Hi, we need a small mobile robot for our work on people and robots moving awkward things together. Three of them will hold one big part between them while a person steers it by hand. So each needs an arm that carries weight, feels the hand and gives way, on a base that can set off in any direction without turning first. Plan on three robots a year.

Each robot has to carry 9 kg at its wrist, anywhere within 150 mm of the mid position. There the mounting face should be 800 to 1,000 mm above the floor. It should notice a 2 N push on the load. The other robots set the load's angle, so the wrist must let it tilt 25 degrees and turn 75 degrees each way, freely. Our loads are built from perforated tube with holes every 25.4 mm, bolted with M6. The base should do 1.5 m/s on level lab floors and fit through an 800 mm doorway. Keep it under 50 kg so that two of us can lift it. I want 1.5 hours on a charge at 150 W average. Our chargers are for 25.6 V batteries, and a swap should take a couple of minutes. We need a stop button on the robot and a stop from across the room, and the load must not drop when power goes.

The university machine shop will build it: two technicians, good general machinists, with no budget for moulds or press tools. Aim for 15,000 dollars a robot in bought parts and material.

The designer's answer:

**What the load and the hand ask for**

The arm holds 9 kg plus its own moving end, which I put at 1.5 kg for the wrist and 0.4 kg for half the rods. A person also pushes sideways near the top, so tipping matters as much as strength. The robot must pass an 800 mm door, and the wrist must keep its full 150 mm of travel all round.

**Four roller wheels under a low pan**

Steered wheels need eight motors and must swing round before they set off. Three omni wheels are cheaper, but on the same circle of contacts, 293 mm in radius, a triangle's edge lies 147 mm from the middle, against 203 mm for my rectangle. I take four 203 mm mecanum wheels, wheelbase 406 and track 424.

Each gearmotor is 174 mm long behind its mounting plate. Two cannot face each other in a pan 308 mm wide inside, so the motors are staggered and drive by belt, two long and two short. The budget decides for brushed 24 V gearmotors over servos. Each gives 2 N m × 30/22 = 2.73 N m at the wheel, so four push with 10.9 / 0.1015 = 107 N. The rated 1,210 deg/s is 2.14 m/s. Motor pulleys of 20 teeth would push with 118 N, but reach only 1.38 m/s on the diagonal, where two wheels do all the driving.

With the loaded robot, 59 kg as drawn, on two diagonal wheels, each carries 289 N. The outer axle bearing then sees 289 × 114.5 / 49 = 675 N from the weight and, at peak torque, 81 × 101.5 / 49 = 168 N from the rollers' side thrust. Even with the belt's 343 × 30.5 / 49 = 214 N on top, that is under half the static rating of a 15 × 28 × 7 bearing, about 2.2 kN.

**An arm that leaves its motors on the base**

A serial arm carries a 1.2 kg elbow drive on a moving link, puts the whole load on single joints, and needs more linkage to keep the wrist upright. A delta arm pointing up shares the load among three fixed motors and keeps its platform level.

The shoulders stand on a 180 mm radius, 435 mm above the floor. With the links 38 degrees up at mid position, links of 200 and rods of 368 put the mounting face at 435 + 367 + 62 + 45 + 8 = 917 mm. The 150 mm sphere then asks −13 to 84 degrees of shoulders that swing from −15 to 100. Moving 150 sideways tilts a rod by asin(150/368) = 24 degrees, so the rod ends are the high-angle kind, good for 34.

**Springs that give way and measure**

A stiff arm with a six-axis force sensor jolts the hand, and the sensor would eat a large part of the budget. I put two extension springs between each motor-driven yoke and its link, with an encoder on each side. The twist gives the torque.

Each spring has 8.99 N/mm at a lever of 84 mm: 2 × 8.99 × 84² is 127 N m/rad, and the preload takes that down to 117. A 2 N vertical push is 2 × 0.297 / 3 = 0.2 N m per shoulder, or 0.1 degree. One step of a 12-bit encoder is 0.09 degree, so the shoulders get 23-bit ones.

A 10 mm pin in an arc groove ends the twist at 13.5 degrees, where the springs give 27.4 N m. That is barely past the drive's 27 N m peak, so its current limit must be set from each robot's measured springs if they are to sense at full effort.

**Shoulder torque**

At mid position the wrist rises 0.297 m per radian, so a shoulder needs 10.9 × 9.81 × 0.297 / 3 = 10.6 N m, and about 11.2 with the links. At the edge of the 150 mm sphere I estimate 17.4.

A 100 W servo gives 0.32 × 50 × 48/28 × 0.85 = 23.3 N m through a 50:1 gearhead and a belt. A 40:1 head would give 18.7, too close to 17.4. The price is speed: 3,000 / 85.7 = 35 rpm, which still lifts the wrist at 1.1 m/s.

The gearhead carries 23 × 28/48 = 13.4 N m and must be ordered for 15 lasting. The belt pulls 23 / 0.0382 = 600 N, so it is the high-torque grade, whose rating must cover the 707 N of the 27 N m peak. That pull lies between two yoke bearings 68 mm apart. The outer one takes 600 × 47/68 = 415 N of it, or 489 at the peak, against a static rating of about 1,270 N for a 10 × 22 × 6 bearing. The motor's brake holds 0.5 × 85.7 = 43 N m at the joint.

**Letting the load find its own angle**

Powered wrist axes would fight the other robots. A passive gimbal has three axes that meet at one point, each on small ball bearings and read by a 12-bit encoder. It tilts 33 degrees and turns 90 each way. Stops end the turn before the cables do. The payload plate has two rows of five M6 holes at 25.4 pitch, to suit the tube.

**Shapes for a shop without tooling**

At three robots a year every form comes from general machines. Chassis, deck and boxes are 2 and 3 mm 5052 sheet, laser cut and bent, with open corners that need no welding. Most arm and gimbal pieces are milled 6061. Bearing seats in the shoulder blocks run straight through and use flanged bearings, so both are bored in line. Posts, rods and shafts are turned. Encoder adapters and limiters are printed in PETG.

The wheel plates are 2 mm S700MC, because one folded tooth can carry a whole wheel, which is too much for aluminium sheet, and for S355 too once the robot weighs 50 kg. Rollers, which would need a mould, are bought, with the motors, belts, encoders and drives. One controller board design serves all eight places.

**Power, stopping and cables**

Two 12.8 V, 9 Ah lithium iron phosphate blocks in series give 25.6 V and 230 Wh. They sit in a cradle that slides in from the front. A swap means one plug and two nuts.

The red button and a radio receiver each break both leads of the main contactor's coil. The shoulder brakes then fall in, and a resistor across the drive rail slows the wheels. Only the start switch restores the drives.

The three wrist cables are tied down one rod. They loop past the elbow with 400 mm free, to a clip under the arm plate. The shoulder motors' cables drop through lined windows to drives on the deck.

**Order of building**

Switches and wheel drives go into the pan first, then the wheels, the equipment plate, the posts and the deck. The battery pack slides in, and the arm plate follows on its posts. In each shoulder, spacers and bearings precede the link, and the shaft goes through after it. The yoke pulley's outer flange is loose, because the belt could not pass a fixed one so near the plate. The encoders follow the outer bracket. Then the springs are hooked in, and the rods, set to 368, carry the finished wrist.

**Check against the brief**

- 9 kg within 150 mm: to be tested. The estimate is 17.4 N m of the rated 23.
- Mounting height: met, 917 mm.
- 2 N push: to be tested. The encoders resolve it; friction in the rod ends may hide it, and they would then have to give way to freer joints.
- Tilt and turn: met, 33 and 90 degrees.
- Tube interface: met, M6 at 25.4 mm.
- 1.5 m/s: met forwards and sideways, 2.14 at rated wheel speed. On the diagonal 2.14 / √2 = 1.51 is too close to call, and must still be timed on the floor, with the load on; if it falls short, the motor pulleys must be larger.
- 800 mm door: met, 711 mm over the elbows with the links level.
- 50 kg: missed as drawn; the robot is still to be weighed. I reckoned with 45, but the parts as drawn and listed add up to about 50. That isn't under 50, and a wider stance adds to it, so metal must come out of the arm plate, the deck and the wheel drums; how much they can spare has to be worked out.
- 1.5 hours: to be tested. 230 / 150 = 1.53 h leaves almost nothing for ageing: with 3% of its capacity gone the pack falls short. Larger batteries must go in, and their weight be counted.
- 25.6 V: met. Quick swap: to be timed.
- Two stops: met for the button. The radio stop's receiver is bought with a hand transmitter, but still needs a range test. Load held without power: met, 43 N m of brake against an estimated 21 at the worst place in the arm's range.
- 15,000 dollars: not costed; bought parts and material have to be priced before release. Brushed wheel motors, springs in place of a force sensor, bent sheet and the shared board serve it.

Weak spots remain. A push forwards or backwards at full height tips the empty robot at about 45 × 9.81 × 0.203 / 1.067 = 84 N, and sooner if its mass lies off centre, so the controller, where this isn't set up yet, must limit what the arm itself pushes to 40 N, under half of that. It can't limit a person's shove, so wheelbase and track must grow, which adds weight; how far has to be worked out from the hardest shove to expect. Wheels and hubs add 97 mm to the track, so with 20 free on each side the door allows 800 − 40 − 97 = 663, and sideways the robot then tips at 45 × 9.81 × 0.33 / 1.067 = 137 N: whether that is enough must still be checked. The controller also keeps the wrist inside its sphere, since the shoulders alone could drive the rod ends to bind. There is no suspension: on two diagonal wheels I estimate 340 MPa in a plate tooth, and 340 × 59/54 = 371 MPa should the robot weigh 50 kg. The first is close to the yield of S355 and the second past it; both are about half of what the plates' S700MC yields at, and it is no heavier. But every turn of the wheel repeats the load, so fatigue at the tooth's notched root has yet to be worked out. The floor must still be level. The spring hooks see about 1,100 MPa at the stop and need a fatigue test.

I haven't yet drawn the wider stance, the lighter parts or the larger batteries into the model that follows. All three hold up its release.

design.py (build123d, millimetres) builds the pieces and their assembly, and ends with product, the parts list, where each made piece names the folder of its shop programs. Its other words: bodies: what moves as one, the first standing still; joins: how the copies of a body hold; joints: a tree, each at 0 in the pose drawn; stops: copies that meet at the end of a range; loops: pins that close a linkage; couples: gears, screws, belts and cables; followers: pushed along until they touch; rolls: how it runs on the floor; springs: their two ends; cables: drawn only; order: each copy with the way it comes from, and how far; show: about six seconds of the product at work; along: threaded on before the wire is fixed; yearly: how many are made in a year; spec: the ratings, loads, sizes and flows of such a product; drives: what moves each axis; tools: tool points with their payload; tolerances: datums, sizes and fits that matter, by piece. Part 1 of 4:

FILE: design.py
"""Omnid: a mecanum base, a series-elastic delta arm and a passive gimbal wrist. The front of the robot is +y."""

import math
from collections import defaultdict
from functools import cache

from build123d import *


# Pose
SHOULDER_POSE = (42, 42, 55)  # up from horizontal: front, rear left and rear right leg
SHOULDER_RANGE = (-15, 100)
DEFLECTION, OVERLOAD = 11.3, 13.5  # of the springs at the rated torque, and at their stop, where the slacker one still pulls
ROLL_POSE, GIMBAL_TILT, GIMBAL_YAW = 15, 33, 90  # the cap meets the fork just past the tilt's range

# Threads and standard parts
PITCH = {2: 0.4, 2.5: 0.45, 3: 0.5, 4: 0.7, 5: 0.8, 6: 1.0, 8: 1.25, 10: 1.5, 12: 1.0, 16: 1.5}  # M12 and M16 are the fine threads of panel fittings
FINE_PITCH = 0.75  # of the smaller panel fittings
CLEAR = {2: 2.4, 2.5: 2.9, 3: 3.4, 4: 4.5, 5: 5.5, 6: 6.6}
CAP_HEAD = {2: (3.8, 1.5), 2.5: (4.5, 2), 3: (5.5, 2.5), 4: (7, 3), 5: (8.5, 4), 6: (10, 5)}  # diameter, key
BUTTON_HEAD = {3: (5.7, 2), 4: (7.6, 2.5), 5: (9.5, 3), 6: (10.5, 4)}
NUT = {3: (5.5, 2.4), 5: (8, 4.7), 6: (10, 5.2), 8: (13, 4), 10: (16, 5)}  # across flats, height; M8 and M10 are thin nuts
PANEL_NUT = {6: (8, 2), 8: (10, 2), 10: (13, 2.5), 12: (16, 3), 16: (19, 3)}
BEARING = {"698": (8, 19, 6), "6900": (10, 22, 6), "F686": (6, 13, 5), "F6900": (10, 22, 6), "F6902": (15, 28, 7)}  # bore, outside, width
FLANGE = {"F686": (15, 1.1), "F6900": (25, 1.5), "F6902": (30.5, 1.5)}  # diameter, thickness
FLANGE_ROOM = 0.5
SEAT = {size: outside - 0.015 for size, (_, outside, _) in BEARING.items()}  # the middle of N7
CIRCLIP = {8: (7.6, 0.8, 3.2, 1.5), 10: (9.6, 1, 3.3, 1.8), 15: (14.3, 1, 3.6, 2.2)}  # DIN 471: groove, thickness, lug, back
LEAD_IN, CLIP_LAND = 0.4, 3  # of a shaft beyond the face that its circlip bears on
DOWEL_D, DOWEL_L = 4, 14
KEY = {10: (3, 25, 1.8, 1.4), 12: (4, 16, 2.5, 1.8)}  # DIN 6885 A, by shaft: width, length, depth in the shaft and in the hub
DOG_D, DOG_L, DOG_SCREW_L, DIMPLE = 3.5, 2.5, 8, (3.6, 2.3)  # ISO 4028 M5, and the hole that takes its point
CLINCH_HOLE, PANEL_PLAY = 5.4, 0.2  # for an M4 clinch nut; round a panel fitting
STUD_D, STUD_L = 5, 16  # a clinch stud
EDGE_WALL, EDGE_LIP = 1, 1.5  # of the rubber strip in a cable window
CLIP_D, CLIP_W, CLIP_T, CLIP_SCREW = 7, 10, 1.2, 11.5  # a nylon P-clip
SEAM = 0.6  # between the shells of a bought case

# Mecanum wheels
WHEEL_D, WHEEL_W, WHEELBASE, TRACK = 203, 76, 406, 424
AXLE_Z = WHEEL_D / 2
ROLLERS, ROLLER_CIRCLE, ROLLER_SLANT = 12, 87, 45
ROLLER_L, ROLLER_END_D = 74, 21.8
CORE_D, CORE_L, CORE_BORE = 16, 75, 6.2
CORE_GROOVE, CORE_GROOVE_Z = (13, 3), 22  # they key the tread, which doesn't bond to acetal
STAR_T, STAR_ROOT, STAR_TIP, STAR_BORE = 2, 66, 96, 28.2
STAR_NOTCH, STAR_BEND = 5, 3  # the round relief at a tooth's root, and the inner radius of its fold
TAB_SPAN, TAB_R = 76, 7.5
ROLLER_BOLT_D, ROLLER_BOLT_THREAD = 6, 9.5
DRUM_D, DRUM_BORE, DRUM_WEB, DRUM_CIRCLE = 118, 100, 10, 54.5
DRUM_L = WHEEL_W - 2 * STAR_T
WASHER = (6.4, 17, 3)  # DIN 7349
HUB_D, HUB_FLANGE, HUB_BOSS, HUB_L, HUB_CIRCLE, HUB_BORE = 64, 4, 28, 36, 21, 12
KEY_W, KEY_L, KEY_SUNK, KEY_PROUD = KEY[HUB_BORE]

# Chassis
SHEET = 3
PAN_W, PAN_L, PAN_H, PAN_Z = 314, 490, 70, 63
FLOOR_Z, BAY_Z = PAN_Z + SHEET, PAN_Z + PAN_H + SHEET
SIDE_SLOT, SIDE_SLOT_Z = (52, 7), (80, 109)
END_HOLE_X, END_HOLE_Z = 138, (90, 118)
KNOCK_OUT, KNOCK_OUT_LINE, END_KNOCK_OUT_AT, SIDE_KNOCK_OUT_AT = (48, 12), (0.5, 0.3), (107, 98), (-45, 77)
STOP_AT, STOP_HOLE, STOP_LEGEND_T, STOP_TRAVEL, STOP_DEPTH = (55, 98), 22.3, 1, 5, 47
FUSE_AT, FUSE_THREAD = (64, 100), 12
SWITCH_Y, SWITCH_Z, SWITCH_SCREWS = 42, 94.5, 44
TRAY_W, TRAY_L = 272, 476  # the equipment plate
SERVICE_WINDOW, SERVICE_WINDOW_Y = (150, 50), 200  # in the floor, for the axles' circlips and the panel fittings
TRAY_WINDOW_X, TRAY_WINDOW_Y, TRAY_WINDOW = 78, {"Long": 40.7, "Short": 123.4}, (22, 32, 6)  # over each motor's tail, clear of the battery cradle's ears
REAR_LEAD_WINDOW = (22, -222)  # the leads of the panel fittings drop inboard of the belts, the front ones behind the battery pack's ears
RETAINER_W, RETAINER_Z, RETAINER_NOTCH, RETAINER_SCREW_Z = (30, 66), (80, 152), 32, (93, 114)  # at its foot and its top
DECK_W, DECK_L, DECK_H, DECK_Y, DECK_Z = 320, 530, 24, -20, 240
DECK_WINDOWS, DECK_WINDOW = ((30, -45), (0, 60), (-30, -156)), (56, 32, 8)
DECK_FRONT_HOLE_X = 145
DECK_POST_D, DECK_POSTS = 12, [(side * 145, y) for side in (-1, 1) for y in (231.5, -95)]
POST_THREAD_L = 16
DECK_POST_L = DECK_Z - SHEET - FLOOR_Z
PANEL_W, PANEL_Z, PANEL_SCREWS, FLANGE_SCREW_Z = 314, (218, 345), (-120, 0, 120), 226

# Wheel drives
BLOCK_X, BLOCK_W, BLOCK_L, BLOCK_CHEEK, BLOCK_BASE, BLOCK_SCREW_Y = 94, 56, 44, 11, 8, 14
AXLE_D, AXLE_COLLAR, AXLE_PASS, AXLE_THREAD_L = 15, 18, 22, 12
BELT_PITCH, BELT_W, BELT_BACK, BELT_LAND, BELT_TOOTH = 5, 15, 1.17, 0.57, 1.9  # HTD 5M
PULLEY_FACE, PULLEY_FLANGE, PULLEY_HUB = 17, 1.5, 8
WHEEL_TEETH, WHEEL_BELTS = (22, 30), {"Long": 450, "Short": 285}
WHEEL_PULLEY_X = 110
DIMPLE_X = WHEEL_PULLEY_X + PULLEY_HUB / 2
MOTOR_PLATE_X, MOTOR_PLATE_T, MOTOR_PLATE_W, MOTOR_PLATE_H, MOTOR_PLATE_SCREWS = 95, 10, 60, 64, 40
GEARBOX_D, GEARBOX_L, GEARBOX_BOSS, GEARBOX_CIRCLE, GEARBOX_SHAFT = 52, 58, 32, 20, (12, 38)
GEARBOX_BOSS_L, GEARBOX_PASS = 3, 20
CAN_D, CAN_L, CAN_ENCODER = 54, 98, 18

# Delta arm; a leg's pieces are drawn with x outward, y up and z along the shoulder axis toward the yoke
ARM_Y, SHOULDER_Z, SHOULDER_R, PLATFORM_R = 45, 435, 180, 62
LEGS = (90, 210, 330)
LINK_L, ROD_L, ROD_PAIR = 200, 368, 66
SHOULDER_H, ARM_PLATE_T = 42, 10
ARM_PLATE_Z = SHOULDER_Z - SHOULDER_H
ARM_PLATE_EDGE, ARM_PLATE_CORNERS, ARM_PLATE_R = 216, (-147, 22), 28
ARM_WINDOW_AT, ARM_WINDOW = (-126, -51), (25, 38, 4.5)
ARM_GRID, ARM_SPARE_HOLES = 25.4, ((22, 86), (-41, 141), (-92, 149), (-40, -26))
YOKE_NOTCH_X, YOKE_NOTCH_W = 10, 14  # in the plate's edge, so that the yoke can lead the link past its limiter
ARM_CLIP_AT, TIE_MOUNT_AT, TIE_MOUNT = (12, -44), (-38, -55), (19, 1.5, 4.5)  # the mount's side, base and height
ARM_POST_D, ARM_POSTS = 16, ((0, 145), (0, -145), (128, 0), (-145, 0))
ARM_POST_L = ARM_PLATE_Z - ARM_PLATE_T - DECK_Z
FORK_BLOCK_L, FORK_BLOCK_W, FORK_BLOCK_TOP, FORK_BLOCK_GAP, FORK_BLOCK_FLOOR = 45, 44, 22, 22, 10  # the shoulder block
FORK_BLOCK_SCREWS, FORK_BLOCK_DOWELS = ((-12, 0), (12, 0)), ((-12, -15), (12, 15))
LINK_T, LINK_ROOT_R, LINK_BOSS_L, LINK_ROOT_H, LINK_TIP_R, LINK_SPLIT, LINK_CLAMP_Y = 19, 19, 17, 17, 12, 0.6, 11.5
LINK_CLAMP_SEAT = 7
LINK_SPACER_D, LINK_SPACER_NOSE, LINK_FLOAT = 21.4, 1, 0.1
LINK_WINDOWS = (((20, 5), (20, -11), (38, -11)), ((24, 11.5), (68, 10.5), (46, -9)), ((52, -11), (77, -10.5), (77, 11)),
                ((115, 9.5), (140, 9), (115, -11)), ((124, -9), (164, -8), (145, 8)), ((152, 8), (186, 7), (169, -6.5)))
PAD_L, PAD_W, PAD_T, PAD_SCREWS, PAD_SCREW_SUNK = 44, 28, 15, (24, 15), 4.5
OVERLOAD_ARM, OVERLOAD_PIN, OVERLOAD_SEAT = 64, (10, 60), 13  # a dowel in the pad's tongue runs in a groove of the yoke
OVERLOAD_GROOVE, PAD_TONGUE = (11, 6), 17
SPRING_ARM, YOKE_ARM, YOKE_SPREAD = 96, 96, 61
YOKE_Z, YOKE_T, YOKE_HUB_R, YOKE_NECK, YOKE_CROWN, YOKE_TIP_R, YOKE_THROAT = 67, 10, 33, 28, 78, 10, 53
YOKE_BORE, YOKE_CIRCLE = 20, 19.5
SPRING_Z = 53  # the springs lie close to the yoke, and the rod folds past them
SPRING_D, SPRING_WIRE, SPRING_COILS = 21.5, 3, 14.5
SPRING_FREE, SPRING_HOOK, HOOK_GAP = 68.5, 12, 4.5  # free length inside the hooks, their mean diameter and their opening
YOKE_POST, LINK_POST = (8, 11.5, 10, 5), (10, 13.5, 14, 9)  # thread, its length below the face, head, eye
POST_BLADE, EYE_SINK, EYE_WALL, POST_SETTING = 3, 1, 3, 1  # a post is turned until its eye lies across the pull, then its jam nut is tightened
SHAFT_D, SHAFT_COLLAR, ENCODER_SHAFT = 10, 13, 6
BELL_D, BELL_Z, BELL_FLANGE_D, BELL_FLANGE_T = 30, 40, 48, 5
ARM_TEETH, ARM_BELT, ARM_PULLEY_HUB, LOOSE_FLANGE_T = (28, 48), 385, 3, 2
BRACKET_Z, BRACKET_T, BRACKET_W, BRACKET_FOOT, BRACKET_FOOT_T = 104, 10, 45, 34, 8  # the yoke bracket
BRACKET_SCREWS, BRACKET_DOWELS = ((-12, 123), (12, 123)), ((-17, 133), (17, 133))
ADAPTER_W, ADAPTER_T, ADAPTER_SCREWS, ADAPTER_BORE = 40, 10, 31, 19
ADAPTER_RIM, ADAPTER_RIB, ADAPTER_POCKET = 1.5, 16, 4
ENCODER_D, ENCODER_L, ENCODER_CIRCLE, ENCODER_HUB = 37, 36, 14.5, (12, 14)
ENCODER_CLAMP, CLAMP_NOTCH = 6, (4, 5)  # the hub's clamp ring, and the way for its key
MOTOR_DROP, MOUNT_Z, MOUNT_T, MOUNT_W, MOUNT_TOP, MOUNT_FOOT = 9, 25, 8, 80, 35, 66  # the motor bracket
MOUNT_SCREWS = ((30, 43), (-30, 43), (-30, 82))
GEARHEAD_W, GEARHEAD_L, GEARHEAD_BOSS, GEARHEAD_NOSE, GEARHEAD_SCREWS, GEARHEAD_SHAFT = 42, 40, (35, 12), (26, 40), 34, (10, 83)
SERVO_W, SERVO_L, SERVO_CAP, GEARHEAD_RATIO = 40, 83, 32, 50  # the gearhead has two stages
BRAKE_PLUG_Z = 22  # from the motor's tail
ROTOR_D, ROTOR_L, ROTOR_SHAFT, CARRIER_D, CARRIER_Z = 20, 40, 8, 32, (-20, -6)
LIMITER_X, LIMITER_L, LIMITER_SCREWS, OVERTRAVEL = 23, 25, ((29.5, -16.5), (29.5, 16.5)), 3
LIMITER_SEAT, LIMIT_SWITCH_Y, LIMIT_SWITCH_SCREWS = 6, -43.7, 9.5  # it trips between the end of the range and the limiter
LEVER_PIVOT, LEVER_SWING = (-8, 7.4), 22
SADDLE_W, SADDLE_TOP, SADDLE_SCREWS = 36, 24, (36, 50)
ROD_D, ROD_END_D, ROD_END_W, ROD_END_L, ROD_END_REACH = 12.7, 20, 5, 42, 27
BALL_D, BALL_W, BALL_NECK, CROSS_D, CROSS_THREAD_L, SPACER_D, SPACER_CONE = 14, 16, 8, 6, 11, 17, 7
ROD_BAR, SPACER_L = ROD_L - 2 * ROD_END_REACH, (ROD_PAIR - BALL_W - LINK_T) / 2

# Platform and gimbal; heights are above the platform's joints, the gimbal's pieces are drawn about its centre
PLATFORM_D, PLATFORM_T, LUG_END, PLATFORM_BORE, PLATFORM_CIRCLE = 86, 14, 70, 40, 35
GIMBAL_H, BASE_T, BASE_SPIGOT = 62, 13, 5
BASE_TOP = PLATFORM_T / 2 + BASE_T
FORK_L, FORK_W, FORK_FLOOR, FORK_GAP, THROAT_R = 74, 40, 10, 1, 10
FORK_EAR, EAR_R, EAR_SHOULDER, EAR_FOOT, EAR_SCREW_Y = 7, 15, 10, 14, 17.4
CAP_L, CAP_TOP, CAP_BRIDGE, CAP_GRID = 72, 45, 12, 12.7
CENTRE_H, CENTRE_BORE, PIN_D, PIN_DEPTH, PIN_COLLAR, PIN_TAIL = 18, 28, 5, 10, (8, 1), (5, 9)
YAW_HEAD, YAW_SEAT = (14, 2), 10
WRIST_ENCODER_D, WRIST_ENCODER_L, WRIST_ENCODER_CIRCLE = 30, 10, 12.5
YAW_STOP_R, YAW_STOP_AT, YAW_GROOVE = 25.5, 110, (8, 3.5)  # two screw heads on the base end the fork's ring groove
PAYLOAD_PLATE, PAYLOAD_GRID, PAYLOAD_WINDOW = (150, 130, 8), 25.4, 18

# Electrics
BOX, MAIN_BOX, BOX_T, BOX_H = (118, 130), (130, 80), 2, 51.3
BOARD, BOARD_HOLES, MAIN_BOARD, MAIN_BOARD_HOLES, BOARD_T = (84, 74), (76, 66), (104, 64), (96, 56), 1.6
BOARD_PORTS = [(36, y) for y in range(-24, 25, 12)] + [(x, -31) for x in (-24, -9, 6)]  # one for each socket of the box
MAIN_PORTS = [(46, -7), (46, -19), (46, 7), (46, 19), (-46, -10), (-46, 10)]
LAMP_PORT, LID_PORTS = (20, -31), ((-22, 26), (-12, 26), (-2, 26))
SHORT_STANDOFF, LONG_STANDOFF, STANDOFF_STUD = 8, 40, 6
BOX_PITCH = BOX_T + SHORT_STANDOFF + BOARD_T + LONG_STANDOFF
LAMP_THREAD, TOGGLE_HOLE = 8, 6.2
SOCKET_THREAD, SOCKET_Z, SIDE_SOCKETS, END_SOCKETS, LAMP_X = 10, 33, (-44, -22, 0, 22, 44), (-44, -21, 2), 28
MAIN_SOCKETS, MAIN_TOP_SOCKETS = [(y, z) for y in (-13, 13) for z in (22, 40)], (-34, -6)
CODED_THREAD, CODED_TAIL, CODED_PLUG_L = 16, 15, 50  # M12 connectors
STACKS = ((-99, 148, 180, 2), (99, 148, 0, 2), (-78, -62, 180, 1))  # x, y, turn, boxes
MAIN_BOX_Y, MAIN_LAMPS, MAIN_SWITCH, PLUG_L = -214, ((26, -20), (26, 20)), (-6, 0), 34
MAIN_LID_HOLES = {5: ((-52, -19), (-52, 0), (-52, 19)), 3: ((-36, 0), (-6, -16), (-6, 16), (26, 0))}  # spare, by diameter
BARE_BOARDS = ((-90, -40), (90, 20), (-90, -185))  # base, front wheels, rear wheels
BATTERY, BATTERY_Y = (65, 160, 72), 158  # with cradle and strap they make a pack that slides out under the deck's front flange
TERMINAL_WELL, TERMINAL_BOSS, TERMINAL_THREAD = (18, 24, 12), (12, 2), (6, 10)
LUG_W, LUG_T, LUG_HOLE, LUG_TUBE, LUG_TUBE_X = 11, 2, 6.4, 6.8, (9.5, 20.5)  # a tube lug for 10 mm2 and M6
BOOT, BOOT_GRIP = (15, 24, 9.5), 0.3
PACK_POLE, PACK_POLE_LAP, PACK_LEAD, PACK_PLUG_AT = (48, 16, 16), 14, (6, 22), (45, 325, 150)  # the plug hangs on its leads, which reach so far into it
STRAP_T, STRAP_W, STRAP_FOOT, PAD_SQUEEZED, CRADLE_H = 2, 32, 22, 2, 14
TONGUE_W, TONGUE_END, TONGUE_RELIEF = 30, 84, 3  # behind the retainer
GUIDE_LEG, GUIDE_W, GUIDE_H, GUIDE_FOOT, GUIDE_PLAY = 26, 12, 12, 3, 0.5  # at the cradle's rear corners
CHARGE_PLUG, CHARGE_PLUG_AT, CHARGE_PLUG_SCREWS = (37, 48, 16), (110, 96), 19
# Units on two screwed ears: width, length, height, and where they stand
PC, PC_AT = (115, 111, 50), ((98, -172),)
WHEEL_DRIVER, WHEEL_DRIVER_AT = (70, 36, 24), ((0, 40), (-5, -190))
LOGIC_CONVERTER, LOGIC_CONVERTER_AT = (42, 112, 60), ((114, 136),)
MAIN_FUSE, MAIN_FUSE_AT = (22, 50, 18), ((-122, 192),)
CONTACTOR, CONTACTOR_AT = (42, 56, 52), ((-114, 110),)
BRAKE_RESISTOR, BRAKE_RESISTOR_AT = (22, 50, 16), ((-114, 32),)
FUSE_BLOCK, FUSE_BLOCK_AT = (70, 44, 30), ((0, -45),)
RECEIVER, RECEIVER_AT = (60, 44, 24), ((0, -120),)
SERVO_DRIVE, SERVO_DRIVE_AT = (28, 76, 108), ((-95, -224), (25, -224), (138, -224))
EAR_L, EAR_T, TERMINAL_PITCH, TERMINAL_H = 12, 3, 8, 6
HEAVY_PITCH, STUD_CAP, FEED_STUDS = 10, (12, 12), ((-28, 16), (28, 16))  # screw terminals for 76 A; the rubber cap on an M6 stud; the fuse block's plus and minus
DRIVE_PLUGS, DISPLAY_SOCKETS, CONTACTOR_STUDS, FUSE_STUD_Y = (-24, 0, 24), (10, 30, 50), ((11, 12), (-11, 12), (0, -6)), 15
PC_SOCKET_X, PC_SOCKET_Z, PC_SPARE_SOCKETS = (-34, -12, 36), 26, ((12, 28, 15, 13), (-34, 38, 12, 4.5), (-12, 38, 15, 5.5))
USB_SHELL, USB_GRIP, USB_CONVERTER, DC_BARREL, DC_GRIP = (12, 4.5, 12), (16, 8, 28), (18, 10, 40), (5.5, 9.5), (9.5, 28)  # USB-A, and a 5.5 x 2.5 barrel
PLUG_GRIP = 0.02
BOOSTER, BOOSTER_AT = (138, 92, 32), (-79, 298)
DISPLAY, DISPLAY_AT = (164, 108, 20), (77, 290)
PANEL_UNIT_SCREWS = 100
WRIST_CABLE, WRIST_TIES = 3, (290, 210, 130, 55)

UP, DOWN = Rot(0, 0, 0), Rot(180, 0, 0)
TO_X, FROM_X, TO_Y, FROM_Y = Rot(0, 90, 0), Rot(0, -90, 0), Rot(-90, 0, 0), Rot(90, 0, 0)  # turn z to +x, -x, +y, -y
RISING, HANGING = (Align.CENTER, Align.CENTER, Align.MIN), (Align.CENTER, Align.CENTER, Align.MAX)


def sin(degrees):
    return math.sin(math.radians(degrees))


def cos(degrees):
    return math.cos(math.radians(degrees))


def polar(radius, degrees):
    return radius * cos(degrees), radius * sin(degrees)


def ring(radius, count, z, start=0, way=UP):
    return [Pos(*polar(radius, start + 360 * k / count), z) * way for k in range(count)]


def corners(width, length):
    return [(x * width / 2, y * length / 2) for x in (-1, 1) for y in (-1, 1)]


def holes(d, depth, places):
    """Holes that go in along each place's -z."""
    with Locations(*places):
        Cylinder(d / 2, depth, align=HANGING, mode=Mode.SUBTRACT)


def tapped(size, depth, places):
    """Blind threads, with the tap drill's hole running on under them."""
    holes(size, depth, places)
    holes(size - PITCH[size], depth + 2 * PITCH[size], places)


def seats(d, depth, places):
    """Bores with a lead-in."""
    holes(d, depth, places)
    with Locations(*places):
        Cone(d / 2, d / 2 + LEAD_IN, LEAD_IN, align=HANGING, mode=Mode.SUBTRACT)


def flanged_seats(size, depth, places):
    """Bores that run right through, so that two are bored in line; each bearing stops on its sunk flange."""
    flange, thickness = FLANGE[size]
    holes(flange + FLANGE_ROOM, thickness, places)
    seats(SEAT[size], depth, [place * Pos(0, 0, -thickness) for place in places])


def discs(start, *steps):
    """Cylinders along z, one after the other from start: (diameter, where it ends)."""
    for d, end in steps:
        with Locations((0, 0, min(start, end))):
            Cylinder(d / 2, abs(end - start), align=RISING)
        start = end


def rims(piece, *at):
    """The round edges about z of these (diameter, height)."""
    return [edge for edge in piece.edges().filter_by(GeomType.CIRCLE)
            if any(abs(2 * edge.radius - d) < 0.005 and (edge.arc_center - Vector(0, 0, z)).length < 0.005 for d, z in at)]


def groove(shaft, z):
    """A DIN 471 groove that begins at z."""
    bottom, thickness = CIRCLIP[shaft][:2]
    holes(shaft + 1, thickness + 0.1, [Pos(0, 0, z) * DOWN])
    discs(z, (bottom, z + thickness + 0.1))


def channel(width, height, t):
    """The section of a U, bent with an inside radius of one thickness; its floor lies on y = 0."""
    with BuildSketch() as section:
        with Locations((0, height)):
            RectangleRounded(width, 2 * height, 2 * t)
            RectangleRounded(width - 2 * t, 2 * height - 2 * t, t, mode=Mode.SUBTRACT)
        Rectangle(width, height, align=(Align.CENTER, Align.MIN), mode=Mode.INTERSECT)
    return section.sketch


def pan(width, length, height, t):
    """A floor with four walls bent up; the corners stay open."""
    relief = 2 * t + t / 2
    extrude(Plane.XZ * channel(width, height, t), amount=length / 2 - relief, both=True)
    extrude(Plane.YZ * channel(length, height, t), amount=width / 2 - relief, both=True)


def seam(width, length, radius, z):
    """The joint between two shells of a case."""
    with BuildSketch(Plane.XY.offset(z)) as joint:
        RectangleRounded(width + 2 * SEAM, length + 2 * SEAM, radius + SEAM)
        RectangleRounded(width - 2 * SEAM, length - 2 * SEAM, radius - SEAM, mode=Mode.SUBTRACT)
    extrude(joint.sketch, amount=SEAM, mode=Mode.SUBTRACT)


def pitch_radius(teeth):
    return teeth * BELT_PITCH / (2 * math.pi)


def flange_diameter(teeth):
    return 2 * (pitch_radius(teeth) - BELT_LAND) + 5


def belt_centres(length, teeth):
    small, large = map(pitch_radius, teeth)
    rest = length - math.pi * (small + large)
    return (rest + math.sqrt(rest**2 - 8 * (large - small) ** 2)) / 4


WHEEL_MOTOR_Y = {kind: WHEELBASE / 2 - belt_centres(length, WHEEL_TEETH) for kind, length in WHEEL_BELTS.items()}
WHEELS = {"front right": (1, 1, "Long"), "rear right": (1, -1, "Short"), "front left": (-1, 1, "Short"), "rear left": (-1, -1, "Long")}
MOTOR_X = -math.sqrt(belt_centres(ARM_BELT, ARM_TEETH) ** 2 - MOTOR_DROP**2)
YOKE_TIP = polar(YOKE_ARM, YOKE_SPREAD)
SPRING_RUN = (SPRING_ARM - YOKE_TIP[0], YOKE_TIP[1] - LINK_POST[3] / 2)  # from a yoke post to the near wall of the link post's eye
SPRING_L = math.hypot(*SPRING_RUN) - YOKE_POST[3] / 2  # inside the hooks, which bear on the eyes' near walls
SPRING_SLANT = math.degrees(math.atan2(*SPRING_RUN))
BLOCK_SCREWS = [(x, y) for x in (BLOCK_CHEEK / 2, BLOCK_W - BLOCK_CHEEK / 2) for y in (-BLOCK_SCREW_Y, BLOCK_SCREW_Y)]
TRAY_SCREWS = corners(2 * BLOCK_X + BLOCK_CHEEK, WHEELBASE + 2 * BLOCK_SCREW_Y)
TRAY_WINDOWS = [*[Pos(-side * TRAY_WINDOW_X, end * TRAY_WINDOW_Y[belt]) for side, end, belt in WHEELS.values()],
                Pos(-TRAY_WINDOW_X, TRAY_WINDOW_Y["Short"]), Pos(*REAR_LEAD_WINDOW) * Rot(0, 0, 90)]
CRADLE_L = BATTERY[1] + 2 * STRAP_T + 0.6
GUIDES = [Pos(side * (BATTERY[0] + GUIDE_PLAY), BATTERY_Y - CRADLE_L / 2 - GUIDE_PLAY) * Rot(0, 0, 45 + 45 * side) for side in (-1, 1)]
GUIDE_SCREWS = [(GUIDE_LEG / 2, -GUIDE_W / 2), (-GUIDE_W / 2, GUIDE_LEG / 2)]
ARM_CLIP_SCREW = (ARM_CLIP_AT[0], ARM_CLIP_AT[1] + CLIP_SCREW)
ARM_WINDOWS = [Rot(0, 0, azimuth) * Pos(SHOULDER_R + ARM_WINDOW_AT[0], -ARM_WINDOW_AT[1]) for azimuth in LEGS]
STRAP_STUDS = [Pos(side * (BATTERY[0] + STRAP_T + STRAP_FOOT - 8), 0) for side in (-1, 1)]
BATTERY_TERMINALS = [Pos(side * (BATTERY[0] - TERMINAL_WELL[0]) / 2, (BATTERY[1] - TERMINAL_WELL[1]) / 2, BATTERY[2] - TERMINAL_WELL[2] + TERMINAL_BOSS[1]) for side in (-1, 1)]
PACK_MOUTHS = [Pos(PACK_POLE_LAP / 2 - PACK_POLE[0], side * PACK_POLE[1] / 2) * FROM_X for side in (1, -1)]  # plus and minus
KNOCK_OUTS = [*[Pos(side * END_KNOCK_OUT_AT[0], end * PAN_L / 2, END_KNOCK_OUT_AT[1] - PAN_Z) * Rot(-90 * end, 0, 90) for side in (-1, 1) for end in (-1, 1)],
              Pos(PAN_W / 2, SIDE_KNOCK_OUT_AT[0], SIDE_KNOCK_OUT_AT[1] - PAN_Z) * Rot(0, 90, 90)]
TRAY_UNITS = {"PC": (PC, PC_AT), "Wheel driver": (WHEEL_DRIVER, WHEEL_DRIVER_AT), "Logic converter": (LOGIC_CONVERTER, LOGIC_CONVERTER_AT),
              "Contactor": (CONTACTOR, CONTACTOR_AT), "Fuse block": (FUSE_BLOCK, FUSE_BLOCK_AT), "Stop receiver": (RECEIVER, RECEIVER_AT),
              "Main fuse": (MAIN_FUSE, MAIN_FUSE_AT), "Brake resistor": (BRAKE_RESISTOR, BRAKE_RESISTOR_AT)}
PANEL_UNITS = [(x + side * PANEL_UNIT_SCREWS / 2, z) for x, z in (BOOSTER_AT, DISPLAY_AT) for side in (-1, 1)]


def ear_screws(size, x=0, y=0):
    return [(x, y + side * (size[1] + EAR_L) / 2) for side in (-1, 1)]


def terminals(size, count, end=-1, pitch=TERMINAL_PITCH):
    """The mouths of a row of terminals along one end of a unit's top."""
    return [Pos(pitch * (k - (count - 1) / 2), end * (size[1] / 2 - 6), size[2] + TERMINAL_H) for k in range(count)]


ROWS = {"Wheel driver": terminals(WHEEL_DRIVER, 7), "Stop receiver": terminals(RECEIVER, 4),
        "Brake resistor": terminals(BRAKE_RESISTOR, 1, 1) + terminals(BRAKE_RESISTOR, 1),
        "Logic converter": terminals(LOGIC_CONVERTER, 5) + terminals(LOGIC_CONVERTER, 1, 1),
        "Fuse block": terminals(FUSE_BLOCK, 3, 1, HEAVY_PITCH) + terminals(FUSE_BLOCK, 6, -1, HEAVY_PITCH), "Contactor": terminals(CONTACTOR, 1),
        "Boost converter": [Pos(x, BOOSTER[1] / 2 + TERMINAL_H, 12) * TO_Y for x in range(-40, 59, 14)]}


def leg_frame(azimuth, height=SHOULDER_H):
    return Rot(0, 0, azimuth) * Pos(SHOULDER_R, 0, height) * FROM_Y


def on_arm_plate(spots):
    """Places on the arm plate's top, for spots (x, z) of each leg."""
    return [leg_frame(azimuth, 0) * Pos(x, 0, z) * TO_Y for azimuth in LEGS for x, z in spots]


# Wheels


@cache
def make_wheel_plate(hand):
    """A star with twelve folded tabs; its outer face lies on z = 0. hand is 1 or -1."""
    corner = TAB_SPAN / 2 / sin(ROLLER_SLANT) - DRUM_L / 2  # where the inner faces of star and tab would meet
    set_back = STAR_BEND * math.tan(math.radians(ROLLER_SLANT / 2))
    fold = corner - set_back
    reach = (TAB_SPAN / 2 * sin(ROLLER_SLANT) - corner) / cos(ROLLER_SLANT) - set_back
    bend_axis = Axis((0, -fold, STAR_T + STAR_BEND), (-1, 0, 0))
    with BuildPart() as tooth:
        with BuildSketch(Plane.XZ.offset(fold)):
            with Locations((STAR_ROOT, 0)):
                Rectangle(STAR_TIP - STAR_ROOT, STAR_T, align=Align.MIN)
        revolve(axis=bend_axis, revolution_arc=ROLLER_SLANT)
        with BuildSketch(Plane(Pos(bend_axis.position) * Rot(-ROLLER_SLANT, 0, 0) * Pos(0, 0, -STAR_T - STAR_BEND))):
            with BuildLine():
                tip = CenterArc((ROLLER_CIRCLE, -reach), TAB_R, -135, 128)
                Polyline(tip @ 1, (STAR_TIP, 0), (STAR_ROOT, 0), tip @ 0)
            make_face()
            with Locations((ROLLER_CIRCLE, -reach)):
                Circle(CORE_BORE / 2, mode=Mode.SUBTRACT)
        extrude(amount=STAR_T)
    with BuildPart() as plate:
        with BuildSketch():
            with BuildLine():
                for k in range(ROLLERS):
                    here, behind = Rot(0, 0, 360 / ROLLERS * k), Rot(0, 0, 360 / ROLLERS * (k - 1))
                    tip, root, notch, heel = [(here * Pos(x, y)).position for x, y in
                                              ((STAR_TIP, -fold), (STAR_ROOT, -fold), (STAR_ROOT - STAR_NOTCH / 2, STAR_NOTCH / 2 - fold), (STAR_ROOT - STAR_NOTCH, -fold))]
                    Line(tip, root)
                    ThreePointArc(root, notch, heel)
                    Line(heel, (behind * Pos(STAR_TIP, -fold)).position)
            make_face()
        extrude(amount=STAR_T)
        with PolarLocations(0, ROLLERS):
            add(tooth.part)
        holes(STAR_BORE, STAR_T, [Pos(0, 0, STAR_T)])
        holes(CLEAR[4], STAR_T, ring(DRUM_CIRCLE, 6, STAR_T) + ring(HUB_CIRCLE, 6, STAR_T))
        if hand < 0:
            mirror(about=Plane.XZ, mode=Mode.REPLACE)
    return plate.part


@cache
def make_roller():
    with BuildPart() as roller:
        with BuildSketch(Plane.XZ):
            with BuildLine():
                tread = ThreePointArc((ROLLER_END_D / 2, -ROLLER_L / 2), (WHEEL_D / 2 - ROLLER_CIRCLE, 0), (ROLLER_END_D / 2, ROLLER_L / 2))
                Polyline(tread @ 1, (CORE_D / 2, ROLLER_L / 2), (CORE_D / 2, -ROLLER_L / 2), tread @ 0)
            make_face()
        revolve(axis=Axis.Z)
        for side in (-1, 1):
            discs(side * CORE_GROOVE_Z, (CORE_D, side * (CORE_GROOVE_Z + CORE_GROOVE[1])))
        holes(CORE_GROOVE[0], ROLLER_L, [Pos(0, 0, ROLLER_L / 2)])
    return roller.part


@cache
def make_roller_core():
    with BuildPart() as core:
        for side in (-1, 1):
            discs(0, (CORE_D, side * CORE_GROOVE_Z), (CORE_GROOVE[0], side * (CORE_GROOVE_Z + CORE_GROOVE[1])), (CORE_D, side * CORE_L / 2))
        holes(CORE_BORE, CORE_L, [Pos(0, 0, CORE_L / 2)])
    return core.part


@cache
def make_wheel_drum():
    with BuildPart() as drum:
        Cylinder(DRUM_D / 2, DRUM_L)
        chamfer(drum.edges().filter_by(GeomType.CIRCLE), LEAD_IN)
        seats(DRUM_BORE, DRUM_L - DRUM_WEB, [Pos(0, 0, -DRUM_L / 2) * DOWN])
        seats(HUB_BOSS, DRUM_WEB, [Pos(0, 0, DRUM_L / 2)])
        tapped(4, 10, ring(DRUM_CIRCLE, 6, DRUM_L / 2) + ring(DRUM_CIRCLE, 6, -DRUM_L / 2, way=DOWN))
        holes(4, DRUM_WEB, ring(HUB_CIRCLE, 6, DRUM_L / 2))
    return drum.part


@cache
def make_wheel_hub():
    with BuildPart() as hub:
        discs(HUB_FLANGE - HUB_L, (HUB_BOSS - 0.04, 0), (HUB_D, HUB_FLANGE))
        chamfer(rims(hub, (HUB_BOSS - 0.04, HUB_FLANGE - HUB_L), (HUB_D, HUB_FLANGE)), 0.8)
        seats(HUB_BORE, HUB_L, [Pos(0, 0, HUB_FLANGE - HUB_L) * DOWN])
        with Locations((0, 0, HUB_FLANGE)):
            Box(HUB_BORE / 2 + KEY_PROUD, KEY_W, HUB_L, align=(Align.MIN, Align.CENTER, Align.MAX), mode=Mode.SUBTRACT)  # DIN 6885 keyway
        holes(CLEAR[4], HUB_FLANGE, ring(HUB_CIRCLE, 6, HUB_FLANGE))
    return hub.part


HUB_FACE = TRACK / 2 + WHEEL_W / 2 + HUB_FLANGE
KEY_X = HUB_FACE - HUB_L + 3 + KEY_L / 2  # clear of the end screw's thread


def key_seat(shaft, z):
    return Pos(shaft / 2 - KEY[shaft][2], 0, z) * TO_X


@cache
def make_axle():
    """Along z, which is the distance from the robot's middle."""
    start, end = BLOCK_X - CLIP_LAND, HUB_FACE - 1
    with BuildPart() as axle:
        discs(start, (AXLE_D, BLOCK_X + BLOCK_W), (AXLE_COLLAR, HUB_FACE - HUB_L), (HUB_BORE - 0.02, end))
        chamfer(rims(axle, (AXLE_D, start), (HUB_BORE - 0.02, end)), LEAD_IN)
        groove(AXLE_D, BLOCK_X - CIRCLIP[AXLE_D][1] - 0.1)
        tapped(6, AXLE_THREAD_L, [Pos(0, 0, end)])
        add(key_seat(HUB_BORE, KEY_X) * make_key(HUB_BORE), mode=Mode.SUBTRACT)
        holes(*DIMPLE, [Pos(AXLE_D / 2, 0, DIMPLE_X) * TO_X])
    return axle.part


@cache
def make_axle_block():
    """Both bearings of an axle, with the pulley between the cheeks; it stands on z = 0."""
    height, axis = PAN_H - SHEET, AXLE_Z - FLOOR_Z
    with BuildPart() as block:
        Box(BLOCK_W, BLOCK_L, height, align=(Align.MIN, Align.CENTER, Align.MIN))
        with Locations((BLOCK_W / 2, 0, BLOCK_BASE)):
            Box(BLOCK_W - 2 * BLOCK_CHEEK, BLOCK_L, height, align=RISING, mode=Mode.SUBTRACT)
        faces = [Pos(0, 0, axis) * FROM_X, Pos(BLOCK_W, 0, axis) * TO_X]
        flanged_seats("F6902", BLOCK_CHEEK, faces)
        tapped(5, 11, [Pos(x, y, 0) * DOWN for x, y in BLOCK_SCREWS] + [Pos(x, y, height) for x, y in BLOCK_SCREWS])
        holes(CLEAR[6], BLOCK_BASE, [Pos(DIMPLE_X - BLOCK_X, 0, BLOCK_BASE)])  # the pulley's screw is reached from below
    return block.part


@cache
def make_motor_plate():
    """About the motor's axis, with y up."""
    foot = FLOOR_Z - AXLE_Z
    with BuildPart() as plate:
        with Locations((0, foot, 0)):
            Box(MOTOR_PLATE_W, MOTOR_PLATE_H, MOTOR_PLATE_T, align=(Align.CENTER, Align.MIN, Align.MIN))
        chamfer(plate.edges().filter_by(Axis.Z).group_by(Axis.Y)[-1], 8)
        seats(GEARBOX_BOSS + 0.1, GEARBOX_BOSS_L + 0.5, [DOWN])
        holes(GEARBOX_PASS, MOTOR_PLATE_T, [DOWN])
        holes(CLEAR[5], MOTOR_PLATE_T, ring(GEARBOX_CIRCLE, 4, MOTOR_PLATE_T, 45))
        tapped(5, 11, [Pos(side * MOTOR_PLATE_SCREWS / 2, foot, MOTOR_PLATE_T / 2) * FROM_Y for side in (-1, 1)])
    return plate.part


# Chassis


@cache
def make_chassis_pan():
    with BuildPart() as chassis:
        pan(PAN_W, PAN_L, PAN_H, SHEET)
        for side, end, belt in WHEELS.values():
            motor_y = end * WHEEL_MOTOR_Y[belt]
            holes(AXLE_PASS, SHEET, [Pos(side * PAN_W / 2, end * WHEELBASE / 2, AXLE_Z - PAN_Z) * Rot(0, 90 * side, 0)])
            holes(CLEAR[5], SHEET, [Pos(side * (BLOCK_X + x), end * WHEELBASE / 2 + y, SHEET) for x, y in BLOCK_SCREWS])
            holes(CLEAR[6], SHEET, [Pos(side * DIMPLE_X, end * WHEELBASE / 2, SHEET)])
            with BuildSketch(Plane.YZ.offset(side * PAN_W / 2)):
                with Locations(*[(motor_y, z - PAN_Z) for z in SIDE_SLOT_Z]):
                    SlotOverall(*SIDE_SLOT)
            extrude(amount=-side * SHEET, mode=Mode.SUBTRACT)
            with BuildSketch():  # the motor plate slides in these to tighten its belt
                with Locations(*[(side * (MOTOR_PLATE_X + MOTOR_PLATE_T / 2), motor_y + way * MOTOR_PLATE_SCREWS / 2) for way in (-1, 1)]):
                    SlotCenterToCenter(8, CLEAR[5], rotation=90)
            extrude(amount=SHEET, mode=Mode.SUBTRACT)
        with BuildSketch():
            with Locations((0, -SERVICE_WINDOW_Y), (0, SERVICE_WINDOW_Y)):
                RectangleRounded(*SERVICE_WINDOW, 10)
        extrude(amount=SHEET, mode=Mode.SUBTRACT)
        holes(CLEAR[5], SHEET, [Pos(x, y, SHEET) for x, y in DECK_POSTS])
        for end in (-1, 1):
            wall = Rot(-90 * end, 0, 0)
            holes(CLEAR[5], SHEET, [Pos(side * END_HOLE_X, end * PAN_L / 2, z - PAN_Z) * wall for side in (-1, 1) for z in END_HOLE_Z])
            holes(FUSE_THREAD + PANEL_PLAY, SHEET, [Pos(-end * FUSE_AT[0], end * PAN_L / 2, FUSE_AT[1] - PAN_Z) * wall])
            holes(CLEAR[5], SHEET, [Pos(end * PAN_W / 2, 0, z - PAN_Z) * Rot(0, 90 * end, 0) for z in SIDE_SLOT_Z])
        holes(3, SHEET, [Pos(CHARGE_PLUG_AT[0] + side * CHARGE_PLUG_SCREWS / 2, PAN_L / 2, CHARGE_PLUG_AT[1] - PAN_Z) * TO_Y for side in (-1, 1)])
        holes(STUD_D, SHEET, [Pos(0, PAN_L / 2, z - PAN_Z) * TO_Y for z in RETAINER_SCREW_Z])
        holes(STOP_HOLE, SHEET, [Pos(STOP_AT[0], PAN_L / 2, STOP_AT[1] - PAN_Z) * TO_Y])
        holes(CLEAR[4], SHEET, [Pos(-PAN_W / 2, y, SWITCH_Z - PAN_Z) * FROM_X for y in SWITCH_SCREW_Y])
        with BuildSketch(*map(Plane, KNOCK_OUTS)):
            SlotOverall(*[size + KNOCK_OUT_LINE[0] for size in KNOCK_OUT])
            SlotOverall(*[size - KNOCK_OUT_LINE[0] for size in KNOCK_OUT], mode=Mode.SUBTRACT)
        extrude(amount=-KNOCK_OUT_LINE[1], mode=Mode.SUBTRACT)
    return chassis.part


SWITCH_SCREW_Y = [end * SWITCH_Y + way * SWITCH_SCREWS / 2 for end in (-1, 1) for way in (-1, 1)]


@cache
def make_equipment_plate():
    with BuildPart() as plate:
        with BuildSketch():
            RectangleRounded(TRAY_W, TRAY_L, 6)
            with Locations((-TRAY_W / 2, -TRAY_L / 2)):
                Rectangle(24, 24, rotation=45, mode=Mode.SUBTRACT)  # marks the rear left corner
            with Locations(*TRAY_WINDOWS):
                RectangleRounded(*TRAY_WINDOW, mode=Mode.SUBTRACT)
        extrude(amount=SHEET)
        holes(CLEAR[5], SHEET, [Pos(x, y, SHEET) for x, y in TRAY_SCREWS])
        holes(3, SHEET, [Pos(x, y, SHEET) for size, spots in TRAY_UNITS.values() for spot in spots for x, y in ear_screws(size, *spot)])
        holes(3, SHEET, [Pos(x + u, y + v, SHEET) for x, y in BARE_BOARDS for u, v in corners(*BOARD_HOLES)])
        holes(3, SHEET, [guide * Pos(x, y, SHEET) for guide in GUIDES for x, y in GUIDE_SCREWS])
    return plate.part


@cache
def make_battery_strap():
    """A hat over both batteries, drawn down on a foam pad."""
    width, height = 2 * (BATTERY[0] + STRAP_T) + 0.6, BATTERY[2] + PAD_SQUEEZED + STRAP_T
    with BuildPart() as strap:
        with BuildSketch(Plane.XZ):
            with Locations((0, height)):
                add(channel(width, height / 2, STRAP_T), rotation=180)
            for side in (-1, 1):
                with Locations((side * (width / 2 - STRAP_T + STRAP_FOOT), 0)):
                    add(channel(2 * STRAP_FOOT, height / 2, STRAP_T))
            Rectangle(width - 2 * STRAP_T + 2 * STRAP_FOOT + 4, 2 * height, mode=Mode.INTERSECT)
        extrude(amount=STRAP_W / 2, both=True)
        holes(CLEAR[STUD_D], STRAP_T, [stud * DOWN for stud in STRAP_STUDS])
    return strap.part


@cache
def make_battery_cradle():
    """Its lips hold the batteries lengthwise, and its ears carry the strap's studs. The tongue hangs over the front wall, and is the pack's handle."""
    front, drop = PAN_L / 2 + STRAP_T - BATTERY_Y, BAY_Z + STRAP_T - TONGUE_END
    with BuildPart() as cradle:
        extrude(Plane.YZ * channel(CRADLE_L, CRADLE_H, STRAP_T), amount=BATTERY[0], both=True)
        Box(2 * (BATTERY[0] + STRAP_FOOT + 2), STRAP_W, STRAP_T, align=RISING)
        with Locations((0, CRADLE_L / 2, 0)):
            Box(TONGUE_W + 2 * TONGUE_RELIEF, 8 * STRAP_T, CRADLE_H, align=RISING, mode=Mode.SUBTRACT)
        with BuildSketch(Plane.YZ):
            with Locations((0, STRAP_T)):
                add(channel(2 * front, drop, STRAP_T), rotation=180)
            Rectangle(front, 2 * drop, align=(Align.MIN, Align.CENTER), mode=Mode.INTERSECT)
        extrude(amount=TONGUE_W / 2, both=True)
        holes(STUD_D, STRAP_T, [stud * DOWN for stud in STRAP_STUDS])
        holes(CLEAR[6], STRAP_T, [Pos(0, front, z - BAY_Z) * TO_Y for z in RETAINER_SCREW_Z])  # wide, so that the cradle lies on the plate
    return cradle.part


@cache
def make_cradle_guide():
    """An angle round the origin, which centres and stops a corner of the cradle"""
    with BuildPart() as guide:
        with BuildSketch():
            Polygon((0, 0), (0, GUIDE_LEG), (-GUIDE_W, GUIDE_LEG), (-GUIDE_W, -GUIDE_W), (GUIDE_LEG, -GUIDE_W), (GUIDE_LEG, 0), align=None)
        extrude(amount=GUIDE_H)
        chamfer([edge for edge in guide.edges().filter_by(Axis.Z) if abs(edge.center().X + edge.center().Y - GUIDE_LEG) < 0.01], 5)
        screws = [Pos(x, y, GUIDE_H) for x, y in GUIDE_SCREWS]
        holes(CLEAR[3], GUIDE_H, screws)
        holes(6.6, GUIDE_H - GUIDE_FOOT, screws)
    return guide.part

@cache
def make_battery_retainer():
    """It clamps the cradle's tongue to the front wall; y is the height above the floor."""
    (foot, top), (low, high) = RETAINER_W, RETAINER_Z
    with BuildPart() as retainer:
        with BuildSketch() as outline:
            Polygon((foot / 2, low), (top / 2, high), (-top / 2, high), (-foot / 2, low), align=None)
            with Locations((0, high + RETAINER_NOTCH / 2)):
                Circle(RETAINER_NOTCH, mode=Mode.SUBTRACT)
            fillet(outline.vertices(), 2)
        extrude(amount=SHEET)
        holes(CLEAR[5], SHEET, [Pos(0, z, SHEET) for z in RETAINER_SCREW_Z])
    return retainer.part


@cache
def make_battery_pad():
    with BuildPart() as pad:
        Box(2 * BATTERY[0] - 10, STRAP_W, PAD_SQUEEZED + 1, align=RISING)
    return pad.part


def post(d, length, thread):
    with BuildPart() as piece:
        Cylinder(d / 2, length, align=RISING)
        chamfer(piece.edges().filter_by(GeomType.CIRCLE), LEAD_IN)
        tapped(thread, POST_THREAD_L, [DOWN, Pos(0, 0, length)])
    return piece.part


@cache
def make_deck_post():
    return post(DECK_POST_D, DECK_POST_L, 5)


@cache
def make_arm_post():
    return post(ARM_POST_D, ARM_POST_L, 6)


MAIN_BOX_Z = FLANGE_SCREW_Z + MAIN_BOARD_HOLES[1] / 2


@cache
def make_deck():
    """Its top lies on z = 0, its flanges hang down."""
    with BuildPart() as deck:
        pan(DECK_W, DECK_L, DECK_H, SHEET)
        mirror(about=Plane.XY, mode=Mode.REPLACE)
        with BuildSketch():
            with Locations(*[(x, y - DECK_Y) for x, y in DECK_WINDOWS]):
                RectangleRounded(*DECK_WINDOW)
        extrude(amount=-SHEET, mode=Mode.SUBTRACT)
        holes(CLEAR[5], SHEET, [Pos(x, y - DECK_Y) for x, y in DECK_POSTS])
        holes(CLEAR[6], SHEET, [Pos(x, y + ARM_Y - DECK_Y) for x, y in ARM_POSTS])
        holes(3, SHEET, [Pos(x + u, y + v - DECK_Y) for x, y, _, _ in STACKS for u, v in corners(*BOARD_HOLES)])
        holes(3, SHEET, [Pos(x, y - DECK_Y) for spot in SERVO_DRIVE_AT for x, y in ear_screws(SERVO_DRIVE, *spot)])
        holes(CLINCH_HOLE, SHEET, [Pos(x, -DECK_L / 2, FLANGE_SCREW_Z - DECK_Z) * FROM_Y for x in PANEL_SCREWS])
        holes(CLEAR[5], SHEET, [Pos(side * DECK_FRONT_HOLE_X, DECK_L / 2, FLANGE_SCREW_Z - DECK_Z) * TO_Y for side in (-1, 1)])
        holes(3, SHEET, [Pos(-DECK_W / 2, MAIN_BOX_Y - DECK_Y + way * MAIN_BOARD_HOLES[0] / 2, FLANGE_SCREW_Z - DECK_Z) * FROM_X for way in (-1, 1)])
    return deck.part


@cache
def make_rear_panel():
    """y is the height above the floor."""
    with BuildPart() as panel:
        with BuildSketch():
            with Locations((0, sum(PANEL_Z) / 2)):
                RectangleRounded(PANEL_W, PANEL_Z[1] - PANEL_Z[0], 6)
        extrude(amount=SHEET)
        holes(CLEAR[4], SHEET, [Pos(x, FLANGE_SCREW_Z, SHEET) for x in PANEL_SCREWS] + [Pos(x, z, SHEET) for x, z in PANEL_UNITS])
    return panel.part


# Delta arm


@cache
def make_arm_plate():
    """Its top lies on z = 0."""
    with BuildPart() as plate:
        with BuildSketch() as outline:
            Polygon(*[(Rot(0, 0, azimuth) * Pos(ARM_PLATE_EDGE, side)).position for azimuth in LEGS for side in ARM_PLATE_CORNERS], align=None)
            fillet(outline.vertices(), ARM_PLATE_R)
            with Locations(*ARM_WINDOWS):
                RectangleRounded(*ARM_WINDOW, mode=Mode.SUBTRACT)
            with Locations(*[Rot(0, 0, azimuth) * Pos(ARM_PLATE_EDGE, -YOKE_Z - YOKE_T / 2) for azimuth in LEGS]):
                RectangleRounded(2 * (ARM_PLATE_EDGE - SHOULDER_R - YOKE_NOTCH_X), YOKE_NOTCH_W, 5, mode=Mode.SUBTRACT)
        extrude(amount=-ARM_PLATE_T)
        holes(CLEAR[6], ARM_PLATE_T, [Pos(x, y) for x, y in ARM_POSTS])
        holes(5, ARM_PLATE_T, GridLocations(ARM_GRID, ARM_GRID, 3, 3).locations)
        holes(5, ARM_PLATE_T, on_arm_plate([*FORK_BLOCK_SCREWS, *BRACKET_SCREWS, *ARM_SPARE_HOLES, ARM_CLIP_SCREW, *[(MOTOR_X + x, z) for x, z in MOUNT_SCREWS]]))
        holes(3, ARM_PLATE_T, on_arm_plate(LIMITER_SCREWS))
        seats(DOWEL_D, ARM_PLATE_T, on_arm_plate(FORK_BLOCK_DOWELS + BRACKET_DOWELS))
    return plate.part


@cache
def make_shoulder_block():
    floor = FORK_BLOCK_FLOOR - SHOULDER_H
    with BuildPart() as block:
        with Locations((0, -SHOULDER_H, 0)):
            Box(FORK_BLOCK_L, SHOULDER_H + FORK_BLOCK_TOP, FORK_BLOCK_W, align=(Align.CENTER, Align.MIN, Align.CENTER))
        chamfer(block.edges().filter_by(Axis.Z).group_by(Axis.Y)[-1].sort_by(Axis.X)[-1], 5)  # the saddle swings past this corner
        with Locations((0, floor, 0)):
            Box(FORK_BLOCK_L, 2 * SHOULDER_H, FORK_BLOCK_GAP, align=(Align.CENTER, Align.MIN, Align.CENTER), mode=Mode.SUBTRACT)
        faces = [Pos(0, 0, FORK_BLOCK_W / 2), Pos(0, 0, -FORK_BLOCK_W / 2) * DOWN]
        cheek = (FORK_BLOCK_W - FORK_BLOCK_GAP) / 2
        flanged_seats("F6900", cheek, faces)
        holes(3, cheek, [face * Pos(x, y) for face in faces for x, y in corners(ADAPTER_SCREWS, ADAPTER_SCREWS)])
        holes(CLEAR[5], FORK_BLOCK_FLOOR, [Pos(x, floor, z) * TO_Y for x, z in FORK_BLOCK_SCREWS])
        seats(DOWEL_D, DOWEL_L / 2 + 2, [Pos(x, -SHOULDER_H, z) * FROM_Y for x, z in FORK_BLOCK_DOWELS])
    return block.part


def link_edge(x):
    """Half the link's height at x."""
    return LINK_ROOT_H + (LINK_TIP_R - LINK_ROOT_H) * (x - LINK_BOSS_L - 2) / (LINK_L - LINK_BOSS_L - 2)


PAD_HOLES = [(SPRING_ARM + x, y) for x, y in corners(*PAD_SCREWS)]


@cache
def make_lower_link():
    with BuildPart() as link:
        with BuildSketch() as outline:
            with BuildLine():
                upper = [(0, LINK_ROOT_R), (LINK_BOSS_L - 3, LINK_ROOT_R), (LINK_BOSS_L + 2, LINK_ROOT_H), (LINK_L, LINK_TIP_R)]
                Polyline(*[(x, -y) for x, y in upper[::-1]], *upper)
                ThreePointArc(upper[-1], (LINK_L + LINK_TIP_R, 0), (LINK_L, -LINK_TIP_R))
            make_face()
            fillet(outline.vertices().filter_by_position(Axis.X, 1, LINK_BOSS_L + 3), 8)
        extrude(amount=LINK_T / 2, both=True)
        with BuildSketch() as windows:
            for points in LINK_WINDOWS:
                make_face(Wire.make_polygon(points).edges())
            fillet(windows.vertices(), 2.2)
        extrude(amount=LINK_T / 2, both=True, mode=Mode.SUBTRACT)
        holes(SHAFT_D, LINK_T, [Pos(0, 0, LINK_T / 2)])
        seats(CROSS_D, LINK_T, [Pos(LINK_L, 0, LINK_T / 2)])
        screws = [Pos(x, y, -LINK_T / 2) * DOWN for x, y in PAD_HOLES]
        holes(CLEAR[4], LINK_T, screws)
        holes(8, PAD_SCREW_SUNK, screws)
        tapped(4, 11, [Pos(0, side * LINK_CLAMP_Y, 0) * FROM_X for side in (-1, 1)])
        holes(3, 9, [Pos(x, LINK_ROOT_H, 0) * TO_Y for x in SADDLE_SCREWS])
    return link.part


@cache
def make_link_cap():
    """The lower screw is only run in at first. The cap rocks on the shaft, so the upper one, driven once the shaft is in, draws both tight."""
    with BuildPart() as cap:
        Cylinder(LINK_ROOT_R, LINK_T)
        split(bisect_by=Plane.YZ.offset(-LINK_SPLIT), keep=Keep.BOTTOM)
        holes(SHAFT_D, LINK_T, [Pos(0, 0, LINK_T / 2)])
        screws = [Pos(-LINK_ROOT_R, side * LINK_CLAMP_Y, 0) * FROM_X for side in (-1, 1)]
        holes(CLEAR[4], LINK_ROOT_R, screws)
        holes(8, LINK_ROOT_R - LINK_CLAMP_SEAT, screws)
    return cap.part


@cache
def make_link_spacer():
    """Between the link and a bearing, whose inner ring alone its nose touches. The cheek's bore keeps it in line until the shaft is in."""
    foot, nose = LINK_T / 2, FORK_BLOCK_W / 2 - BEARING["F6900"][2] - LINK_FLOAT
    with BuildPart() as spacer:
        discs(foot, (LINK_SPACER_D, nose - LINK_SPACER_NOSE), (SHAFT_COLLAR, nose))
        chamfer(rims(spacer, (LINK_SPACER_D, foot)), LEAD_IN)
        seats(SHAFT_D + 0.1, nose - foot, [Pos(0, 0, nose), Pos(0, 0, foot) * DOWN])
    return spacer.part


@cache
def make_spring_pad():
    """z = 0 lies on the link; the tongue that carries the overload pin points to the shoulder."""
    pin = OVERLOAD_ARM - SPRING_ARM
    with BuildPart() as pad:
        with BuildSketch() as outline:
            with BuildLine():
                side = [(pin, PAD_TONGUE / 2), (pin + 4, PAD_TONGUE / 2), (4 - PAD_L / 2, PAD_W / 2), (PAD_L / 2, PAD_W / 2)]
                Polyline(*side, *[(x, -y) for x, y in side[::-1]])
                CenterArc((pin, 0), PAD_TONGUE / 2, 90, 180)
            make_face()
            fillet(outline.vertices().filter_by_position(Axis.X, pin + 1, PAD_L), 6.5)
        extrude(amount=PAD_T)
        holes(LINK_POST[0], PAD_T, [Pos(0, 0, PAD_T)])
        holes(4, PAD_T, [Pos(x, y, PAD_T) for x, y in corners(*PAD_SCREWS)])
        seats(OVERLOAD_PIN[0], OVERLOAD_SEAT, [Pos(pin, 0, PAD_T)])
    return pad.part


def stop_groove(radius, size, pin, middle, swing):
    """An arc groove in the face z = 0; its round ends meet a pin of this diameter that swings so far each way from middle."""
    width, depth = size
    half = swing - math.degrees((width - pin) / 2 / radius)
    with BuildPart() as room:
        with BuildSketch(Plane.XZ.rotated((0, 0, middle - half))):
            with Locations((radius, depth / 2)):
                Rectangle(width, depth)
        revolve(axis=Axis.Z, revolution_arc=2 * half)
        with Locations(*[polar(radius, middle + side * half) for side in (-1, 1)]):
            Cylinder(width / 2, depth, align=RISING)
    return room.part


@cache
def make_yoke():
    x, y = YOKE_TIP
    with BuildPart() as yoke:
        with BuildSketch() as outline:
            with BuildLine():
                tips = [CenterArc((x, side * y), YOKE_TIP_R, side * 23, side * 180) for side in (1, -1)]
                ThreePointArc(tips[0] @ 0, (YOKE_CROWN, 0), tips[1] @ 0)
                hub = CenterArc((0, 0), YOKE_HUB_R, 88, 184)
                for side, tip, root in ((1, tips[0], hub @ 0), (-1, tips[1], hub @ 1)):
                    TangentArc(tip @ 1, (YOKE_THROAT + 2, side * YOKE_NECK), tangent=tip % 1)
                    Line((YOKE_THROAT + 2, side * YOKE_NECK), root)
            make_face()
            fillet([v for v in outline.vertices() if abs(abs(v.Y) - YOKE_NECK) < 0.01], 8)
        extrude(amount=YOKE_T)
        seats(YOKE_BORE, YOKE_T, [DOWN])
        holes(YOKE_POST[0], YOKE_T, [Pos(x, side * y, YOKE_T) for side in (-1, 1)])
        holes(CLEAR[4], YOKE_T, ring(YOKE_CIRCLE, 4, YOKE_T, 45))
        add(stop_groove(OVERLOAD_ARM, OVERLOAD_GROOVE, OVERLOAD_PIN[0], 0, OVERLOAD), mode=Mode.SUBTRACT)
    return yoke.part


@cache
def make_pulley_flange():
    """The yoke pulley runs too near the arm plate for a belt to pass its outer flange, so this one is screwed on after the belt."""
    with BuildPart() as flange:
        discs(0, (flange_diameter(ARM_TEETH[1]), LOOSE_FLANGE_T))
        holes(YOKE_BORE + 0.3, LOOSE_FLANGE_T, [DOWN])
        holes(CLEAR[4], LOOSE_FLANGE_T, ring(YOKE_CIRCLE, 4, LOOSE_FLANGE_T, 45))
    return flange.part


ENCODER_REACH = ADAPTER_T + ENCODER_HUB[1] - 2  # of a shaft, beyond the face that carries its encoder
